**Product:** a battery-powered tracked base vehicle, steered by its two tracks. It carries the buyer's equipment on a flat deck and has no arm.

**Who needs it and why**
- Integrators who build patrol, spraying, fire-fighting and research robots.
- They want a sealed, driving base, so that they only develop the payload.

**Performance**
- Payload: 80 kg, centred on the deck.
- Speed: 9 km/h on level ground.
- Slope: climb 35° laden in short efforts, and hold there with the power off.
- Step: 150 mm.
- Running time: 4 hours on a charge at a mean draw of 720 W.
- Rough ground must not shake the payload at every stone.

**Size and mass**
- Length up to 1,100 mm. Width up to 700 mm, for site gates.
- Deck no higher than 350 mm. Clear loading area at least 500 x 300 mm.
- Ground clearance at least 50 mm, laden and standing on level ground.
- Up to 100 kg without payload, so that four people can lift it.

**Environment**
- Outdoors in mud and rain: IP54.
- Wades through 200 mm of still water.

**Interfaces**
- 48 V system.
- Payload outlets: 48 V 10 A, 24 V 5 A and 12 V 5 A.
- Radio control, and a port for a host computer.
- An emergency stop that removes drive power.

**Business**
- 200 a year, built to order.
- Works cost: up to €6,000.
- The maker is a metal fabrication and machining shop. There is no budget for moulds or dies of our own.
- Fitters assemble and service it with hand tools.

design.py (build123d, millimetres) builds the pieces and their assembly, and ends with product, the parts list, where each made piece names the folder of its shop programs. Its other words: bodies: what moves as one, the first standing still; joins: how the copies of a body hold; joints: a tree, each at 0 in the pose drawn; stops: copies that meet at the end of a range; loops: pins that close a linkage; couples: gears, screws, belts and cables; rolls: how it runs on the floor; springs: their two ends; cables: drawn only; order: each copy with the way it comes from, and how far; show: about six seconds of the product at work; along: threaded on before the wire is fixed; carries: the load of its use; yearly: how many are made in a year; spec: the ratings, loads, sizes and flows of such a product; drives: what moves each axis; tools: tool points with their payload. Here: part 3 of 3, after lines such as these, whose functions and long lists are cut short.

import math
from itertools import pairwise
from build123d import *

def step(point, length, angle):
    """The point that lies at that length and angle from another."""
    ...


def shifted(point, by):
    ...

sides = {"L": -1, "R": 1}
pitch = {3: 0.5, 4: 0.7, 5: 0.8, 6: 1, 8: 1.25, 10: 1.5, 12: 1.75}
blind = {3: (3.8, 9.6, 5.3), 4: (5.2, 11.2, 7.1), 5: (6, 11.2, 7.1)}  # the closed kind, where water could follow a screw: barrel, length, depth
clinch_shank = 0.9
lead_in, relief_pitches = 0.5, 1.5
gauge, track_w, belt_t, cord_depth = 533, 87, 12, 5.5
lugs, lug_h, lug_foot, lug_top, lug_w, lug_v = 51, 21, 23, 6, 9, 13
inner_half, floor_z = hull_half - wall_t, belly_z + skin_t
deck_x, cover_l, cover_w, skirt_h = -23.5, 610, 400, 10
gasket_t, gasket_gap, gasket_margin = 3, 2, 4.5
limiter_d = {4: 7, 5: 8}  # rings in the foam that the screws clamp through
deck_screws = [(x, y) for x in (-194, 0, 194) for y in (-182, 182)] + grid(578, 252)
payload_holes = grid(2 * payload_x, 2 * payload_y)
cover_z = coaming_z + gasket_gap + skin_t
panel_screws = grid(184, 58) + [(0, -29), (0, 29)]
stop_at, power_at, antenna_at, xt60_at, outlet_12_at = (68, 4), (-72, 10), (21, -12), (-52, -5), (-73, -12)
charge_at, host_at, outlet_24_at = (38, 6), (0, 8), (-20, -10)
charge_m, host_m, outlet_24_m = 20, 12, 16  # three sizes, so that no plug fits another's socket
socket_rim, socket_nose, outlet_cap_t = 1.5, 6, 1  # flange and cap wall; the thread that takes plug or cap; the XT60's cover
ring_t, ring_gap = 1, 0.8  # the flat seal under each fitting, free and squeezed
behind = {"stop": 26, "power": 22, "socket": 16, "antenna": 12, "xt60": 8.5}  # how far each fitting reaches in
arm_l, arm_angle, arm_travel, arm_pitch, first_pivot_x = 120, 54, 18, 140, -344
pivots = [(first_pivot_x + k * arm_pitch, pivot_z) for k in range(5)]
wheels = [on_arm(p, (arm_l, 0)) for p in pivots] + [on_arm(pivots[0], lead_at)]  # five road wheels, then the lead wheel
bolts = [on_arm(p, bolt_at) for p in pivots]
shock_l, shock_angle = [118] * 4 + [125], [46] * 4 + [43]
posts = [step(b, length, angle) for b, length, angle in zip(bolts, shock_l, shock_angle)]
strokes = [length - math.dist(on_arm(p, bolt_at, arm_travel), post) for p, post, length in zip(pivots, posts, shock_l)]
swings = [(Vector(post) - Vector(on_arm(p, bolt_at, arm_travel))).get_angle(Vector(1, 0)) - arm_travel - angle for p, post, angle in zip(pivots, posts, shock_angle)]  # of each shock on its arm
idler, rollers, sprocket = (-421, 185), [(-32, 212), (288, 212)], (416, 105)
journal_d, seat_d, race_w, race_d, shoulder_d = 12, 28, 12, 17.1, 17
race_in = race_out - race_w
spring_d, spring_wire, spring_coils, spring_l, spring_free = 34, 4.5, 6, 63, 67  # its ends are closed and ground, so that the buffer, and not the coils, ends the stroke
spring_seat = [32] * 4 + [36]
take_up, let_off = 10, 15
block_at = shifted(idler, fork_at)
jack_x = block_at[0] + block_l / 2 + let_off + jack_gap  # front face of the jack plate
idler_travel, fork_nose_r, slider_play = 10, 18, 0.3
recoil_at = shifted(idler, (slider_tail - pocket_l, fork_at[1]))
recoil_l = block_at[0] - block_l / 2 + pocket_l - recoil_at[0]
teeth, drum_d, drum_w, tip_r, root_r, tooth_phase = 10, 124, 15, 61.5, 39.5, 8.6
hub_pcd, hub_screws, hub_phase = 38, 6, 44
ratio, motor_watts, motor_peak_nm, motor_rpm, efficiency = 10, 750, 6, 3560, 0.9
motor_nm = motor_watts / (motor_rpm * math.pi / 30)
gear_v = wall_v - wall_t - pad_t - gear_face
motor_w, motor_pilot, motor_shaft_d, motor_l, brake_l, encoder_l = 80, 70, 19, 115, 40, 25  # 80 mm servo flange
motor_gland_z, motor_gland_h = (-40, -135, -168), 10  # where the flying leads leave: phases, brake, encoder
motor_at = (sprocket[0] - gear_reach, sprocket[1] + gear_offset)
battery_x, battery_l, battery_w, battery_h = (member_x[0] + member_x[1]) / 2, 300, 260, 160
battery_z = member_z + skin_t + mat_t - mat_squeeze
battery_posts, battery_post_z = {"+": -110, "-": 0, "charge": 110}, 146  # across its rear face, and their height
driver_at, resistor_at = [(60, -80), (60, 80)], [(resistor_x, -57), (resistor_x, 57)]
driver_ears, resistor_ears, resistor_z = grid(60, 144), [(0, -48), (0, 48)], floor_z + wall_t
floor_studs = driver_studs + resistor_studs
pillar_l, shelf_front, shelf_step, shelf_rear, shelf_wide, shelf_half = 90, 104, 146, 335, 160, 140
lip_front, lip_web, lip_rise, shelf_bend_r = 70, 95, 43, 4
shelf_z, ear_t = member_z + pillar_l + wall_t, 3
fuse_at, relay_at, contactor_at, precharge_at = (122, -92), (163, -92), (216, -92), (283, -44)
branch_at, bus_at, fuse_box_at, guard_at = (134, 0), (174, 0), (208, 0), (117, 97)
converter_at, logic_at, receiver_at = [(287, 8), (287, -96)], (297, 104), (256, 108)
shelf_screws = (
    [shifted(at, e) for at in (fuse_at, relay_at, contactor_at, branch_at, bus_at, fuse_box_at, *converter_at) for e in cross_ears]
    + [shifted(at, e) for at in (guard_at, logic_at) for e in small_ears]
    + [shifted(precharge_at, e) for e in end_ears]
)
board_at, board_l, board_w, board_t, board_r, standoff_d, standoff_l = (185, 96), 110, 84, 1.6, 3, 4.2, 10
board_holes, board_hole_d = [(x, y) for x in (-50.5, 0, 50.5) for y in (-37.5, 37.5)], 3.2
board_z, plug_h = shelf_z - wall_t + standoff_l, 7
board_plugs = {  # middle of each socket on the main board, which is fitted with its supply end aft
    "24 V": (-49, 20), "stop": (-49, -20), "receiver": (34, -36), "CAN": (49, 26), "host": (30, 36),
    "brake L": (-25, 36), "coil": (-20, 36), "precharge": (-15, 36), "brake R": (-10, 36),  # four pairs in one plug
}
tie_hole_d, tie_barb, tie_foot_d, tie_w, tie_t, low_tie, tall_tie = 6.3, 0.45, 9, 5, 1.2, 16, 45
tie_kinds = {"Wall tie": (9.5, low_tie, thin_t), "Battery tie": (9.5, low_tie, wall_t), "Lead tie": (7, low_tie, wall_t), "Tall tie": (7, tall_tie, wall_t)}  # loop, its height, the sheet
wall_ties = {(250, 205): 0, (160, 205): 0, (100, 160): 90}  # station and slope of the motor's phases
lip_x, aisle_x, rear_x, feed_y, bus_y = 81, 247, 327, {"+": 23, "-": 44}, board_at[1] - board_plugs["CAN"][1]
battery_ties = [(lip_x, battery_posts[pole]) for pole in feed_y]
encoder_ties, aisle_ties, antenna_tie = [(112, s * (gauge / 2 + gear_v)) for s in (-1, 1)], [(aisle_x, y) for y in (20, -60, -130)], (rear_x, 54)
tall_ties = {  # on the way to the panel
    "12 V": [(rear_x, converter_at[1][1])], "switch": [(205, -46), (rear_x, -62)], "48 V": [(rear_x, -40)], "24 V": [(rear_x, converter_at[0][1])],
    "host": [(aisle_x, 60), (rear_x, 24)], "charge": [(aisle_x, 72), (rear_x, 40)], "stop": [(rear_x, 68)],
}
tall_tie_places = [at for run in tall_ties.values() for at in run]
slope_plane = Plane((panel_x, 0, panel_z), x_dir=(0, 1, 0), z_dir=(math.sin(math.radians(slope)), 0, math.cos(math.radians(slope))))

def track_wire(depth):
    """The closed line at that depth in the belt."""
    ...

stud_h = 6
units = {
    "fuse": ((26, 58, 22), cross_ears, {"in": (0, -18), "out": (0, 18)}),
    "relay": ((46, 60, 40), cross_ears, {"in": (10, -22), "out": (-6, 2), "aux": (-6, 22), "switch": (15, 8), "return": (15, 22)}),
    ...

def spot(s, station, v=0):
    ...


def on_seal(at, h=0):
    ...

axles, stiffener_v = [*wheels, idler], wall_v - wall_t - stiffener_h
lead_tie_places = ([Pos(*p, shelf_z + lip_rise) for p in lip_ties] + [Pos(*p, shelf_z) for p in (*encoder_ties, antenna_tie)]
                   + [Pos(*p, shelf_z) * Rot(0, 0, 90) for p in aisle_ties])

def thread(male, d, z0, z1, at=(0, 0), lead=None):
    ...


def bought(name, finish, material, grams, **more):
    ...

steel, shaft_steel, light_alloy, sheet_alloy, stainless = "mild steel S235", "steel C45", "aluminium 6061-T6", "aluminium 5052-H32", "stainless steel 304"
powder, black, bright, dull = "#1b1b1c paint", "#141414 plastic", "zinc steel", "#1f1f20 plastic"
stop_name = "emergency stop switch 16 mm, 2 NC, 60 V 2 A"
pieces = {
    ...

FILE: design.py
    **{name: bought(f"push-mount cable tie {tie_w} wide on a {height} mm stand-off, for a {tie_hole_d} hole in {sheet} sheet", black, "PA6", round(0.7 + height / 50, 1))
       for name, (_, height, sheet) in tie_kinds.items()},
    **{name: bought(f"blind self-clinching nut M{d}, closed end, hardened", bright, steel, grams, threads=[thread(False, d, -clinch_shank, blind[d][2] - clinch_shank)])
       for name, d, grams in (("Outlet nut", 3, 0.8), ("Panel clinch nut", 4, 1.3), ("Deck nut", 5, 1.6))},
    **{name: bought(f"flat sealing ring {size} x {ring_t}", "black rubber", "rubber NBR", grams)
       for name, size, grams in (("Charge seal", "20 x 23", 0.12), ("Fitting seal", "16 x 19", 0.1), ("Socket seal", "12 x 15", 0.07), ("Antenna seal", "6 x 9", 0.04))},
    "Outlet seal": bought("flange gasket for the XT60E panel socket", "black rubber", "rubber NBR", 0.25),
    **{name: bought(f"spacer ring {d + 0.3} x {limiter_d[d]} x {gasket_gap}", "stainless steel", stainless, 0.4) for name, d in (("Panel limiter", 4), ("Deck limiter", 5))},
    "Stop button": bought(stop_name, "chrome", stainless, 18, threads=[thread(True, 16, 0, -10, lead=1)]),
    "Stop head": bought(stop_name, "#d8101e plastic", "PC", 6),
    "Power button": bought("latching push switch 16 mm, 48 V 1 A", "#7a1c1c plastic", "PC", 12, threads=[thread(True, 16, 0, -10, lead=1)]),
    **{name: bought(f"sealed circular panel socket M{m}, {kind}", "chrome", "brass C360", grams, threads=[thread(True, m, 0, -10, lead=1), thread(True, m, socket_nose, socket_rim, lead=1)])
       for name, m, kind, grams in (("Charge socket", charge_m, "3 pins, 60 V 15 A", 22), ("Round socket", outlet_24_m, "2 sleeves, 10 A", 14), ("Host socket", host_m, "A-coded, 5 sleeves", 9))},
    **{name: bought(f"sealing screw cap M{m}x1 for a panel socket", "chrome", "brass C360", grams, threads=[thread(False, m, socket_rim + lead_in, socket_nose, lead=1)])
       for name, m, grams in (("Charge cap", charge_m, 9), ("Socket cap", outlet_24_m, 6), ("Host cap", host_m, 4))},
    "Outlet cap": bought("rubber cover for the XT60E panel socket", "#f0b820 rubber", "silicone", 0.6),
    "Capped socket": bought("circular panel socket GX12, 2 poles, 5 A, with dust cap", black, "brass C360", 8, threads=[thread(True, 12, 0, -10, lead=1)]),
    "Antenna": bought("stub antenna 2.4 GHz, bulkhead", "#303030 plastic", "ABS", 4, threads=[thread(True, 6, 0, -10, lead=0.75)]),
    "Power outlet": bought("panel socket XT60E-F, 48 V 30 A", "#f0b820 plastic", "PA6", 7),
    "Charge nut": bought("panel nut M20x1", "chrome", "brass C360", 3.7, threads=[thread(False, charge_m, 0, 3, lead=1)]),
    "Fitting nut": bought("panel nut M16x1", "chrome", "brass C360", 3, threads=[thread(False, 16, 0, 3, lead=1)]),
    "Socket nut": bought("panel nut M12x1", "chrome", "brass C360", 1.4, threads=[thread(False, 12, 0, 3, lead=1)]),
    "Antenna nut": bought("panel nut M6x0.75", "chrome", "brass C360", 0.45, threads=[thread(False, 6, 0, 2, lead=0.75)]),

    **{name: {"bought": size, "finish": "stainless steel"} for name, size in {
        "Deck screw": "ISO7380 M5x10", "Pivot screw": "ISO7380 M8x16", "Roller screw": "ISO7380 M8x16", "Idler screw": "ISO7380 M8x16",
        "Eye bolt": "ISO7380 M6x45", "Eye nut": "ISO7040 M6", "Post screw": "ISO4762 M5x12", "Post washer": "ISO7089 M5", "Jack nut": "ISO4035 M10",
        "Sprocket screw": "ISO4762 M4x45", "Shaft screw": "ISO7380 M6x16", "Panel screw": "ISO7380 M4x10", "Outlet screw": "ISO7380 M3x8",
    }.items()},
    **{name: {"bought": size, "finish": "blackened steel"} for name, size in {
        "Fork screw": "ISO4762 M6x50", "Jack screw": "ISO4017 M10x65", "Housing screw": "ISO4762 M6x35", "Reducer screw": "ISO4762 M6x25",
    }.items()},
    **{name: {"bought": size} for name, size in {
        "Motor screw": "ISO4762 M6x20", "Strap screw": "ISO4762 M6x12", "Pillar screw": "ISO4762 M6x12", "Unit screw": "ISO7380 M4x8", "Board screw": "ISO7380 M3x6",
        "Floor nut": "CLINCH M6", "Unit nut": "CLINCH M4", "Standoff": "STANDOFF M3x10",
    }.items()},
}


def copies(name, count, group=0):
    """The names of one run of so many copies."""
    return [f"{name}-{group * count + k + 1}" for k in range(count)]


def put(names, way=None, travel=40):
    names = [names] if isinstance(names, str) else list(names)
    return {"put": names, "from": list(way), "travel": travel} if way else {"put": names}


def aside(name, steps, way, travel):
    return [{"group": name, "steps": steps}, put(f"@{name}", way, travel)]


def hinge(name, on, at, axis=(0, -1, 0), **more):
    return {"name": name, "type": "hinge", "on": on, "moves": name, "at": list(at), "axis": list(axis), **more}


up, down, fore, aft = (0, 0, 1), (0, 0, -1), (-1, 0, 0), (1, 0, 0)
bodies, joins, joints, stops, loops, couples, springs, drives = {"hull": []}, [], [], [], [], [], [], []
welding, cooling, gearing, running_gear = [], [], [], []

for n, (tag, s) in enumerate(sides.items()):
    out, inward, one = (0, s, 0), (0, -s, 0), lambda name: f"{name}-{n + 1}"
    wall, belt, drive = one("Side wall"), one("Track"), f"track {tag}"

    # The hull is MIG welded: corner seams outside, and all round each boss at both ends; the beads are left off
    studs, stiffener = copies("Boss", len(pivots + rollers + posts), n), f"{'Left' if tag == 'L' else 'Right'} stiffener-1"
    joins += [[wall, other, "weld"] for other in ("Belly-1", "Top-1", *copies("Cross member", 4), *studs, stiffener, one("Drive pad"), one("Slide bracket"), one("Jack plate"))]
    joins += [[stiffener, other, "weld"] for other in studs] + [[one("Slide bracket"), one("Jack plate"), "weld"]]
    welding += aside(f"wall {tag}", [put(wall), put(studs, out), put([stiffener, one("Drive pad")], inward), put(one("Slide bracket"), out), put(one("Jack plate"), out)], out, 60)

    toothed, dowels, reducer = copies("Sprocket plate", 2, n), copies("Sprocket dowel", 2, n), [one(f"Reducer {part}") for part in ("case", "output", "input")]
    bodies[drive] = [*map(one, ("Drive shaft", "Drive key", "Hub key", "Main race", "Seal sleeve", "Reducer output", "Sprocket hub", "Sprocket drum", "Sprocket cap", "Shaft screw")),
                     one("Sprocket spacer"), *toothed, *dowels, *copies("Sprocket screw", hub_screws, n)]
    bodies[f"rotor {tag}"] = [one("Motor rotor"), one("Reducer input")]
    joints += [hinge(drive, "hull", spot(s, sprocket)), hinge(f"rotor {tag}", "hull", spot(s, motor_at, gear_v), aft)]
    couples += [{"follows": f"rotor {tag}", "drive": drive, "ratio": ratio, "between": [one("Reducer input"), one("Reducer output")], "unit": True}]
    drives += [{"joint": drive, "by": [one("Motor stator"), one("Motor rotor")], "rated": round(motor_nm * ratio * efficiency, 1), "peak": motor_peak_nm * ratio * efficiency,
                "speed": motor_rpm * 6 / ratio, "brake": True}]
    joins += [[one("Main bearing"), one("Bearing housing"), "press"], [one("Shaft seal"), one("Bearing housing"), "press"], [one("Main race"), one("Drive shaft"), "press"]]
    joins += [[one("Seal sleeve"), one("Drive shaft"), "press"], *[[dowel_copy, one("Sprocket hub"), "press"] for dowel_copy in dowels]]
    joins += [[one("Main circlip"), one("Bearing housing"), "snap"], *[[tie, stiffener, "snap"] for tie in copies("Wall tie", len(wall_ties), n)]]
    joins += [[one("Heat spreader"), "Belly-1", "glue"], [one("Motor saddle"), one("Heat spreader"), "glue"]]  # heat-conducting adhesive
    joins += [[one("Gap pad"), one("Motor saddle"), "glue"], [one("Reducer pad"), "Belly-1", "glue"]]
    x, z = step((0, 0), 1, hub_phase)
    # The gearmotor is bedded in the wet gap filler, its pilot in the pad, and is screwed fast; shaft, bearing and housing are pressed together on the bench and slide in as one
    cooling += [{"group": f"saddle {tag}", "steps": [put(one("Heat spreader")), put(one("Motor saddle"), up)]},
                {"put": [f"@saddle {tag}"], "path": [[0, 0, 30], [0, -s * 50, 0], [-210, 0, 0], [0, 0, 220]]}]
    gearing += [
        {"put": [one("Gap pad"), one("Reducer pad")], "in_place": "poured"},
        {"group": f"gearmotor {tag}", "steps": [put(reducer), put([one(f"Motor {part}") for part in ("stator", "rotor", "brake", "encoder")], fore), put(copies("Motor screw", 4, n), fore, 190)]},
        {"put": [f"@gearmotor {tag}"], "path": [[0, -s * 8, 0], [0, 0, 20], [0, -s * 42, 0], [-220, 0, 0], [0, 0, 220]]},
        put(copies("Reducer washer", 2, n), out), put(copies("Reducer screw", 2, n), out),
        {"put": copies("Wall tie", len(wall_ties), n), "path": [[0, -s * 45, 0], [-20, 0, 0], [0, 0, 140]]},
        {"group": f"shaft {tag}", "steps": [put(one("Drive shaft")), put([one("Main bearing"), one("Main race")], out, 80), put(one("Seal sleeve"), out, 70)]},
        *aside(f"cartridge {tag}", [put(one("Bearing housing")), put(one("Shaft seal"), inward), put(f"@shaft {tag}", inward, 80), put(one("Main circlip"), inward, 110),
                                    put(one("Housing gasket"), inward, 120), put([one("Drive key"), one("Hub key")], (x, 0, z), 10)], out, 130),
        put(copies("Sealing washer", 4, n), out), put(copies("Housing screw", 4, n), out),
        *aside(f"sprocket {tag}", [put(one("Sprocket hub")), put(dowels, out), put(toothed[1], out), put(one("Sprocket spacer"), out)], out, 60),
    ]
    outer_discs, outer_washers, outer_screws = [], [], []

    def disc_pair(name, station, carrier, discs, use, number):
        """Enters the two discs of one axle, each a body with its own bearing. Gives the steps that fit the inner one; the outer one waits for the belt."""
        rings, races, clips = (copies(f"{use} {piece}", 2, number) for piece in ("bearing", "race", "circlip"))
        bodies[carrier] += races
        steps = []
        for i, (place, way) in enumerate((("outer", inward), ("inner", out))):
            body = f"{name} {place}"
            bodies[body] = [discs[i], rings[i], clips[i]]
            joints.append(hinge(body, carrier, spot(s, station, (1 - 2 * i) * (race_in + race_w / 2))))
            joins.extend([[rings[i], discs[i], "press"], [clips[i], discs[i], "snap"]])
            couples.append({"follows": body, "drive": drive, "between": [discs[i], one("Sprocket drum")], "belt": belt})
            steps.append({"group": body, "steps": [put(discs[i]), put([rings[i], races[i]], way), put(clips[i], way)]})
        outer_discs.extend([steps[0], put(f"@{name} outer", out, 70)])
        return steps[1], f"@{name} inner"

    def wheel(k, name, carrier):
        """Enters axle k and what it carries, and gives its steps: before the outer plate goes on, and after."""
        number = n * len(axles) + k
        spacers, washers = (copies(piece, 2, number) for piece in ("Axle spacer", "Axle washer"))
        use, count = ("Idler", n) if axles[k] == idler else ("Wheel", n * len(wheels) + k)
        axle, discs, screws = f"{use} axle-{count + 1}", copies(f"{use} disc", 2, count), copies(f"{use} screw", 2, count)
        bodies[carrier] += [axle, *spacers, *washers, *screws]
        outer_discs.append(put(spacers[0], out))
        outer_washers.append(washers[0])
        outer_screws.append(screws[0])
        group, inner = disc_pair(name, axles[k], carrier, discs, "Wheel", number)
        running_gear.append(group)
        return [put(axle, out)], [put(piece, inward) for piece in (spacers[1], inner, washers[1], screws[1])]

    # Tensioner: with the deck empty, slacken the four screws, turn the jack screw until the taut belt has just pushed the slider onto its back stop, and tighten them again.
    # The idler's spring then pays out the belt that the arms give back: 170 N of tension empty, 150 with the payload, 110 with all arms at their buffers (8.5 of its 10 mm).
    # In reverse and in braking the slider lies on its back stop
    fork, jack, sprung = f"take-up {tag}", f"jack {tag}", f"idler slide {tag}"
    plates, clamps, nuts = copies("Fork plate", 2, n), copies("Fork screw", 4, n), copies("Jack nut", 2, n)
    bodies[fork], bodies[jack] = [*plates, *clamps, *map(one, ("Tension block", "Packer", "Nut plate", "Idler spring"))], [one("Jack screw"), *nuts]
    bodies[sprung], jack_turns = [one("Idler slider")], [travel * 360 / pitch[10] for travel in (-let_off, take_up)]
    joints += [{"name": fork, "type": "slide", "on": "hull", "moves": fork, "at": spot(s, block_at), "axis": fore, "range": [-let_off, take_up], "holds_by": [one("Packer"), one("Slide bracket")]},
               hinge(jack, "hull", spot(s, (jack_x, block_at[1])), aft, range=jack_turns),
               {"name": sprung, "type": "slide", "on": fork, "moves": sprung, "at": spot(s, idler), "axis": fore, "range": [0, idler_travel], "holds_by": "load", "after": {jack: jack_turns[0]}}]
    joins += [[one("Idler axle"), one("Idler slider"), "press"]]
    couples += [{"follows": fork, "drive": jack, "ratio": pitch[10] / 360, "between": [one("Tension block"), one("Jack screw")]}]
    stops += [{"joint": fork, "at": take_up, "between": [clamps[0], one("Slide bracket")]}, {"joint": fork, "at": -let_off, "between": [clamps[-1], one("Slide bracket")]}]
    stops += [{"joint": sprung, "at": end, "between": [one("Idler slider"), plates[0]]} for end in (0, idler_travel)]
    springs += [{"copy": one("Idler spring"), "from": [fork, spot(s, shifted(recoil_at, (recoil_l, 0)))], "to": [sprung, spot(s, recoil_at)]}]
    before, after = wheel(6, f"idler {tag}", sprung)
    # On the bench a vice closes slider, spring and block while the plates and their screws go on
    running_gear += [
        {"group": f"recoil {tag}", "steps": [put(one("Idler slider")), *before, put(one("Idler spring"), aft), put(one("Tension block"), aft)]},
        put(one("Nut plate"), down, 60),
        *aside(f"fork {tag}", [put(plates[1]), put(f"@recoil {tag}", out, 60), put(plates[0], out), put(clamps, out, 60), put(one("Packer"), inward), *after], out, 90),
        put(nuts[0], out), put(nuts[1], out), put(one("Jack screw"), aft, 70),
        put(copies("Pivot pin", 5, n) + copies("Roller axle", 2, n) + copies("Shock post", 5, n), out),
    ]

    # Swing arms, each with its wheel and coil-over shock. The spring holds an arm on its lower stop until the ground lifts it: 4 of its 18 degrees under the payload
    for k in range(len(pivots)):
        number = n * len(pivots) + k
        own = lambda name: f"{name}-{number + 1}"
        arm, tube, piston = (f"{name} {tag}{k + 1}" for name in ("arm", "damper", "rod"))
        plates = copies("Arm plate", 2, n * 4 + k - 1) if k else copies("Lead plate", 2, n)
        damper_copy, rod_copy, bump = map(one, ("Long damper", "Long damper rod", "Long damper buffer")) if k == 4 else (f"{part}-{n * 4 + k + 1}" for part in ("Damper", "Damper rod", "Buffer"))
        liners, bushes = (copies(piece, 2, number) for piece in ("Pivot bearing", "Eye bush"))
        x, z = step((0, 0), -1, shock_angle[k])
        bodies[arm], bodies[tube], bodies[piston] = [*plates, *liners, *bushes, own("Pivot spacer"), own("Eye bolt"), own("Eye nut"), own("Spring")], [damper_copy, own("Preload collar")], [rod_copy, bump]
        joins += [[own("Pivot spacer"), other, "press"] for other in plates + liners]
        joints += [hinge(arm, "hull", spot(s, pivots[k]), range=[0, arm_travel], holds_by="load"), hinge(tube, arm, spot(s, bolts[k]), range=[swings[k], 0]),
                   {"name": piston, "type": "slide", "on": tube, "moves": piston, "at": spot(s, posts[k]), "axis": [x, 0, z], "range": [0, strokes[k]]}]
        loops += [{"between": [piston, "hull"], "at": spot(s, posts[k]), "axis": [0, 1, 0]}]
        stops += [{"joint": arm, "at": 0, "between": [rod_copy, damper_copy]}, {"joint": arm, "at": arm_travel, "between": [bump, damper_copy]}]
        springs += [{"copy": own("Spring"), "from": [tube, spot(s, step(bolts[k], spring_seat[k], shock_angle[k]))], "to": [piston, spot(s, step(bolts[k], spring_seat[k] + spring_l, shock_angle[k]))]}]
        carried = [wheel(k, f"wheel {tag}{k + 1}", arm)] + ([] if k else [wheel(5, f"lead wheel {tag}", arm)])
        running_gear += [
            {"group": f"shock {tag}{k + 1}", "steps": [put([damper_copy, rod_copy, bump]), put(own("Spring"), (x, 0, z), 110), put(own("Preload collar"), (x, 0, z), 50)]},
            *aside(f"swing arm {tag}{k + 1}", [
                put(plates[1]), *[move for before, _ in carried for move in before], put([own("Pivot spacer"), bushes[1]], out), put(f"@shock {tag}{k + 1}", out),
                put(bushes[0], out), put(plates[0], out), put(liners[0], out), put(liners[1], inward), put(own("Eye bolt"), out, 50), put(own("Eye nut"), inward),
                *[move for _, after in carried for move in after]], out, 95),
        ]
    running_gear += [put(copies("Pivot washer", 5, n) + copies("Post washer", 5, n), out), put(copies("Pivot screw", 5, n) + copies("Post screw", 5, n), out)]

    # Return rollers: two discs and a spacer, clamped on a fixed axle
    for k in range(len(rollers)):
        number = n * len(rollers) + k
        group, inner = disc_pair(f"roller {tag}{k + 1}", rollers[k], "hull", copies("Roller", 2, number), "Roller", number)
        running_gear += [group, put(inner, out, 90), put(f"Roller spacer-{number + 1}", out, 70)]

    # The endless belt, with the drum laid between its lugs, slides on from the side; the outer discs and the outer toothed plate then shut it in.
    # To change it later, the idler is let off and its outer disc comes off: the 60 mm of slack lift the lugs over the other wheels, one after another
    running_gear += [
        *aside(f"belt {tag}", [put(belt), {"put": [one("Sprocket drum")], "path": [[-150, 0, 30], [0, s * 60, 0]]}], out, 100),
        put(toothed[0], out, 50), put(one("Sprocket cap"), out), put([*copies("Sprocket screw", hub_screws, n), one("Shaft screw")], out, 50),
        *outer_discs, put(outer_washers + copies("Roller washer", 2, n), out), put(outer_screws + copies("Roller screw", 2, n), out),
    ]

joins += [[other, "Belly-1", "weld"] for other in ("Top-1", *copies("Cross member", 4), *copies("Floor stud", len(floor_studs)))]
joins += [[half, other, "weld"] for half in copies("Coaming wall", 2) for other in ("Top-1", "Coaming-1")] + [[*copies("Coaming wall", 2), "weld"]]
joins += [["Deck cover-1", rib, "weld"] for rib in copies("Deck rib", 2) + copies("Payload rib", 2)]  # spot welds
joins += [["Deck cover-1", stud_copy, "weld"] for stud_copy in copies("Payload boss", len(payload_holes))]  # all round from above, ground flush
joins += [[nut, f"Cross member-{k // 2 + 1}", "press"] for k, nut in enumerate(copies("Floor nut", 8))]
joins += [[nut, "Coaming-1", "press"] for nut in copies("Deck nut", len(deck_screws))] + [[nut, "Top-1", "press"] for nut in copies("Panel clinch nut", len(panel_screws))]
joins += [[insert, "Equipment plate-1", "press"] for insert in copies("Standoff", len(board_holes)) + copies("Unit nut", len(shelf_screws))]
joins += [[nut, "Control panel-1", "press"] for nut in copies("Outlet nut", 2)] + [["Outlet cap-1", "Power outlet-1", "press"]]
plate_ties = copies("Battery tie", len(battery_ties)) + copies("Lead tie", len(lead_tie_places)) + copies("Tall tie", len(tall_tie_places))
joins += [[tie, "Equipment plate-1", "snap"] for tie in plate_ties]
# Self-adhesive
joins += [["Deck gasket-1", "Coaming-1", "glue"], ["Panel gasket-1", "Control panel-1", "glue"], ["Receiver-1", "Equipment plate-1", "glue"]]
joins += [[strip, "Battery tray-1", "glue"] for strip in copies("Battery mat", 2)]

off_panel, under_panel = tuple(slope_plane.z_dir), tuple(-slope_plane.z_dir)
order = [
    put("Belly-1"), put(copies("Floor stud", len(floor_studs)), up),
    *[move for k in range(4) for move in aside(f"member {k + 1}", [put(f"Cross member-{k + 1}"), put(copies("Floor nut", 2, k), down)], up, 150)],
    *welding,
    *aside("top", [put("Top-1"), put(copies("Panel clinch nut", len(panel_screws)), under_panel, 10)], up, 110),
    put("Coaming wall-1", up), put("Coaming wall-2", up),
    *aside("coaming", [put("Coaming-1"), put(copies("Deck nut", len(deck_screws)), down)], up, 30),
    put("Resistor plate-1", up, 220), *cooling, *gearing, *running_gear,
    put(copies("Motor driver", 2) + copies("Braking resistor", 2), up, 220), put(copies("Stud nut", len(floor_studs)), up, 220),  # all on heat-conducting paste, and so is the resistor plate
    put(copies("Pillar", 4), up, 220),
    {"group": "electrics", "steps": [
        put("Equipment plate-1"), put(copies("Standoff", len(board_holes)) + copies("Unit nut", len(shelf_screws)), down),
        put(["Main fuse-1", "Negative bus-1", "Battery relay-1", "Contactor-1", "Branch fuses-1", "Fuse box-1", "Charge guard-1", "Converter 24 V-1", "Converter 12 V-1",
             "Logic converter-1", "Precharge relay-1", "Receiver-1", "Main board-1"], up, 60),
        put(copies("Unit screw", len(shelf_screws)) + copies("Board screw", len(board_holes)), up, 60), put(plate_ties, up, 60)]},
    {"put": ["@electrics"], "path": [[0, 0, 10], [-90, 0, 0], [0, 0, 120]]},
    put(copies("Pillar screw", 4), up, 130),
    *aside("panel", [
        put("Control panel-1"), put(copies("Outlet nut", 2), under_panel),
        put([*copies("Fitting seal", 3), *copies("Socket seal", 2), "Charge seal-1", "Antenna seal-1", "Outlet seal-1"], off_panel), put(["Stop button-1", "Stop head-1"], off_panel),
        put(["Power button-1", "Charge socket-1", "Host socket-1", "Round socket-1", "Capped socket-1", "Antenna-1", "Power outlet-1"], off_panel), put(copies("Outlet screw", 2), off_panel),
        put([*copies("Fitting nut", 3), *copies("Socket nut", 2), "Charge nut-1", "Antenna nut-1"], under_panel), put("Panel gasket-1", under_panel),
        put(copies("Panel limiter", len(panel_screws)), under_panel)], off_panel, 40),
    put(copies("Panel screw", len(panel_screws)), off_panel), put(["Charge cap-1", "Host cap-1", "Socket cap-1", "Outlet cap-1"], off_panel),
    *aside("tray", [put("Battery tray-1"), put(copies("Battery mat", 2), up)], up, 220),
    put("Battery-1", up, 220), put(copies("Battery strap", 2), up, 220), put(copies("Strap screw", 4), up, 220),
    put("Deck gasket-1", up), put(copies("Deck limiter", len(deck_screws)), up),
    *aside("deck", [put("Deck cover-1"), put(copies("Deck rib", 2) + copies("Payload rib", 2), down), put(copies("Payload boss", len(payload_holes)), down)], up, 40),
    put(copies("Deck screw", len(deck_screws)), up),
]


def stud(kind, at, name):
    (_, _, height), _, terminals = units[kind]
    base = {"driver": floor_z, "resistor": resistor_z}.get(kind, shelf_z)
    way = -1 if base < shelf_z and at[1] > 0 else 1
    return Vector(*at, base + height + stud_h) + Vector(terminals[name]) * way


def battery_post(name):
    return Vector(battery_x + battery_l / 2 + stud_h, battery_posts[name], battery_z + battery_post_z)


def board_plug(name):
    return Vector(*board_at, board_z + board_t + plug_h) - Vector(board_plugs[name])


def motor_gland(s, k):
    return Vector(spot(s, shifted(motor_at, (motor_gland_z[k], motor_w / 2 + motor_gland_h)), gear_v))


def tied(*ties, way=1):
    """The straight runs along x through those ties."""
    return [(x + way * dx, y) for x, y in ties for dx in (-12, 12)]


def rounded(corners, r):
    """Planes square to a line of corners that is bent at that radius: at its ends and at both ends of each bend. They don't twist about the line."""
    ways = [(b - a).normalized() for a, b in pairwise(corners)]
    across = next(Vector(-way.Y, way.X).normalized() for way in ways if abs(way.Z) < 0.9)
    planes = [Plane(corners[0], across, ways[0])]
    for corner, (a, b) in zip(corners[1:], pairwise(ways)):
        angle = a.get_angle(b)
        if angle > 0.1:
            back = r * math.tan(math.radians(angle) / 2)
            planes.append(Plane(corner - a * back, across, a))
            across = across.rotate(Axis((0, 0, 0), a.cross(b)), angle)
            planes.append(Plane(corner + b * back, across, b))
    return planes + [Plane(corners[-1], across, ways[-1])]


def lay(d, colours, start, z, *points):
    """One core, a pair, or three in a bunch: up from a terminal to height z (None: straight out of it), along the points (x, y), or (x, y, z) where the height changes,
    and down to the last, a terminal, or up into a fitting (place, depth)."""
    *between, end = points
    corners = [start] + ([Vector(start.X, start.Y, z)] if z else [])
    for point in between:
        corners.append(Vector(*(*point, corners[-1].Z)[:3]))
    if isinstance(end, Vector):
        corners += [Vector(end.X, end.Y, corners[-1].Z), end]
    else:
        corners += [on_seal(end[0], -end[1] - more).position for more in (4.5 * d, 0)]
    spread = {1: 0, 2: 0.53, 3: 0.61}[len(colours)] * d
    planes = rounded(corners, 3.1 * d + spread)
    return [{"d": d, "finish": f"{colour} plastic",
             "through": [["hull", [round(c, 1) for c in p.from_local_coords(step((0, 0), spread, 360 * k / len(colours)))], [round(c, 3) for c in p.z_dir]] for p in planes]}
            for k, colour in enumerate(colours)]


# Rails, all
#   48 V, 150 A     battery - 125 A main fuse - battery relay, which the power button switches; return by the negative bus; 25 mm2.
#                   It carries 62 A at rated power with all outlets loaded, and 128 A for the seconds of both motors' peak
#   48 V, 2 x 53 A  drive rail: battery relay - contactor - branch fuses, 25 mm2; from there 60 A and 10 mm2 to each driver
#   48 V, 22 A      battery relay - branch fuses, 25 mm2; from there 30 A and 4 mm2 to the fuse box, which gives 15 A to the XT60 outlet (10 A),
#                   5 A and 3 A to the outlets' converters, 2 A to the logic converter and 2 A to the precharge relay
#   24 V, 2 A       logic converter - main board (1.1 A), which makes its own 5 V and 3.3 V; no outlet hangs on it
#   24 V, 5 A       converter - round outlet, M16 with 2 sleeves
#   12 V, 5 A       converter - capped outlet, GX12 with 2 poles
#   54.6 V, 10 A    charger's socket, M20 with 3 pins - charge guard - the battery's charge port; the guard's diode keeps the pins dead
# Each motor: three phases of 4 mm2 to its driver. Each encoder, with Hall sensors and thermistor: a shielded 12-core cable to its driver.
# Braking charges the battery (30 A down 35 degrees); above 54.6 V each driver's chopper burns up to 900 W in its resistor, by a pair of 2.5 mm2.
#   With a full pack the controller slows a long descent until each resistor takes 70 W, which its plate carries off. Each resistor's thermal switch has a pair
#   to its driver: if it opens, or its lead breaks, both tracks are stopped and the brakes fall. For hilly sites the charge is ended at 53.3 V, which leaves room for 1100 m of descent.
# Each brake (24 V, 0.46 A), the contactor's coil and the precharge relay's: a pair from a low-side switch on the main board.
# Precharge: fuse box - precharge relay with its PTC - the contactor's output. The board closes it for 2 s at most, and the contactor only if both drivers then report 90% of the voltage.
# Stop button: its two closed contacts, in series, feed all four coils, so that it cuts the drive rail wholly and lets both brakes fall.
# Main board: CAN to the right driver and on to the left, S.BUS from the receiver, RS-232 and CAN to the host's socket (M12, 5 sleeves). Receiver: coax to the antenna.
# All plugs on the board latch. The supply's is a JST VH and the others are JST XA: eight ways for the four coils together, which no other socket has, and four for the stop button, which takes the outer two.
red, dark, both, sheath, phases = ["red"], ["black"], ["red", "black"], ["grey"], ["yellow", "green", "blue"]
low_z, tall_z, lip_z = shelf_z + low_tie, shelf_z + tall_tie, shelf_z + lip_rise + low_tie
aisle_mouth, aisle_end, stack = (aisle_x, aisle_ties[0][1] + 14), (aisle_x, aisle_ties[-1][1] - 12), 2.1  # three pairs lie one above another in the aisle's ties
cables = [
    # Supply, precharge and drive rail
    *lay(9, red, battery_post("+"), None, stud("fuse", fuse_at, "in")),
    *lay(9, dark, battery_post("-"), None, stud("bus", bus_at, "in")),
    *lay(9, red, stud("fuse", fuse_at, "out"), 251, stud("relay", relay_at, "in")),
    *lay(9, red, stud("relay", relay_at, "out"), 257, stud("contactor", contactor_at, "in")),
    *lay(9, red, stud("relay", relay_at, "aux"), 251, stud("branch", branch_at, "feed")),
    *lay(9, red, stud("contactor", contactor_at, "out"), 257, stud("branch", branch_at, "drive")),
    *lay(3.8, red, stud("branch", branch_at, "aux"), 218, stud("fuse box", fuse_box_at, "+")),
    *lay(3.8, dark, stud("bus", bus_at, "aux"), 218, stud("fuse box", fuse_box_at, "-")),
    *lay(1.8, red, stud("fuse box", fuse_box_at, "precharge"), 232, stud("precharge", precharge_at, "in")),
    *lay(1.8, red, stud("precharge", precharge_at, "out"), 236, stud("contactor", contactor_at, "tab")),
    # Outlets, charging and the logic's supply
    *lay(3, both, stud("fuse box", fuse_box_at, "48"), tall_z, *tied(*tall_ties["48 V"]), (xt60_at, behind["xt60"])),
    *lay(3, both, battery_post("charge"), None, stud("guard", guard_at, "battery")),
    *lay(3, both, stud("guard", guard_at, "socket"), tall_z, *tied(*tall_ties["charge"]), (charge_at, behind["socket"])),
    *lay(2.4, both, stud("fuse box", fuse_box_at, "24"), tall_z, stud("converter", converter_at[0], "in")),
    *lay(2.4, both, stud("fuse box", fuse_box_at, "12"), 226, stud("converter", converter_at[1], "in")),
    *lay(1.8, both, stud("fuse box", fuse_box_at, "logic"), 214, stud("logic", logic_at, "in")),
    *lay(2.4, both, stud("converter", converter_at[0], "out"), tall_z, *tied(*tall_ties["24 V"]), (outlet_24_at, behind["socket"])),
    *lay(2.4, both, stud("converter", converter_at[1], "out"), tall_z, *tied(*tall_ties["12 V"]), (outlet_12_at, behind["socket"])),
    *lay(1.8, both, stud("logic", logic_at, "out"), 208, board_plug("24 V")),
    # Coils
    *lay(1.8, both, board_plug("brake L"), 200, (*aisle_mouth, low_z - stack), aisle_end, motor_gland(-1, 1)),
    *lay(1.8, both, board_plug("brake R"), 200, motor_gland(1, 1)),
    *lay(1.8, both, board_plug("coil"), 206, (*aisle_mouth, low_z), (aisle_x, contactor_at[1]), (aisle_x, contactor_at[1], 236), stud("contactor", contactor_at, "coil")),
    *lay(1.8, both, board_plug("precharge"), 214, (*aisle_mouth, low_z + stack), (aisle_x, precharge_at[1]), (aisle_x, precharge_at[1], 210), stud("precharge", precharge_at, "coil")),
    # Switches and signals
    *lay(1.8, ["yellow", "yellow"], board_plug("stop"), tall_z, *tied(*tall_ties["stop"]), (stop_at, behind["stop"])),
    *lay(1.6, both, stud("relay", relay_at, "switch"), 229, (*tied(*tall_ties["switch"])[0], tall_z), *tied(*tall_ties["switch"])[1:], (power_at, behind["power"])),
    *lay(1.6, dark, stud("relay", relay_at, "return"), 228, stud("fuse box", fuse_box_at, "return")),
    *lay(4, sheath, board_plug("host"), tall_z, *tied(*tall_ties["host"]), (host_at, behind["socket"])),
    *lay(4, sheath, board_plug("CAN"), lip_z, stud("driver", driver_at[1], "bus")),
    *lay(4, sheath, stud("driver", driver_at[1], "link"), 121, stud("driver", driver_at[0], "link")),
    *lay(3, sheath, stud("receiver", receiver_at, "out"), 208, board_plug("receiver")),
    *lay(1.8, dark, stud("receiver", receiver_at, "antenna"), 204, (*tied(antenna_tie)[0], low_z), tied(antenna_tie)[1], (antenna_at, behind["antenna"])),
]

# Each driver: its feeds over the lip, the motor's phases along the wall, encoder, braking resistor and thermal switch
for (tag, s), driver_place, resistor_place, encoder_tie in zip(sides.items(), driver_at, resistor_at, encoder_ties):
    (first_x, run_z), _, (drop_x, drop_z) = wall_ties
    lane_y = s * (gauge / 2 + stiffener_v - low_tie)
    cables += [
        *lay(6.5, red, stud("branch", branch_at, tag), lip_z, stud("driver", driver_place, "+")),
        *lay(6.5, dark, stud("bus", bus_at, tag), lip_z, (shelf_front, s * feed_y["-"]), stud("driver", driver_place, "-")),
        *lay(3.8, phases, motor_gland(s, 0), run_z, (first_x + 18, lane_y), (drop_x, lane_y), (drop_x, lane_y, drop_z - 35), stud("driver", driver_place, "motor")),
        *lay(5, sheath, motor_gland(s, 2), low_z, *tied(encoder_tie, way=-1), stud("driver", driver_place, "encoder")),
        *lay(3, both, stud("resistor", resistor_place, "leads"), 119, stud("driver", driver_place, "resistor")),
        *lay(1.6, ["white", "white"], stud("resistor", resistor_place, "thermal"), 114, stud("driver", driver_place, "thermal")),
    ]

turn_mm = teeth * track_wire(cord_depth).length / lugs
show = [{"move": {"track L": 150 * (k + 1), "track R": 150 * (k + 1), "roll": round(turn_mm * 150 * (k + 1) / 360),
                  **{f"arm {tag}{i + 1}": arm_travel * (i + 1 == k) for tag in sides for i in range(len(pivots))}, **{f"idler slide {tag}": 5 * (k == 1) for tag in sides}},
         "seconds": 0.55, "steady": True} for k in range(7)]
show += [{"move": {"track L": 0, "track R": 0, "roll": 0}, "seconds": 2.2}]

product = {
    "name": "Heavy-duty tracked UGV chassis",
    "yearly": 200,
    "pieces": pieces,
    "bodies": bodies,
    "joins": joins,
    "joints": joints,
    "stops": stops,
    "loops": loops,
    "couples": couples,
    "springs": springs,
    "drives": drives,
    "tools": [{"on": "Deck cover-1", "at": [deck_x, 0, cover_z], "payload_kg": 80}],
    "carries": [{"on": ["Deck cover-1"], "newtons": 785}],
    "order": order,
    "rolls": {"along": list(fore), "wheels": []},
    "cables": cables,
    "show": show,
    "spec": {"size": [990, 620, None], "grams": 94000, "volts": 48, "watts": 720, "ip": 54, "run_hours": 4},
}
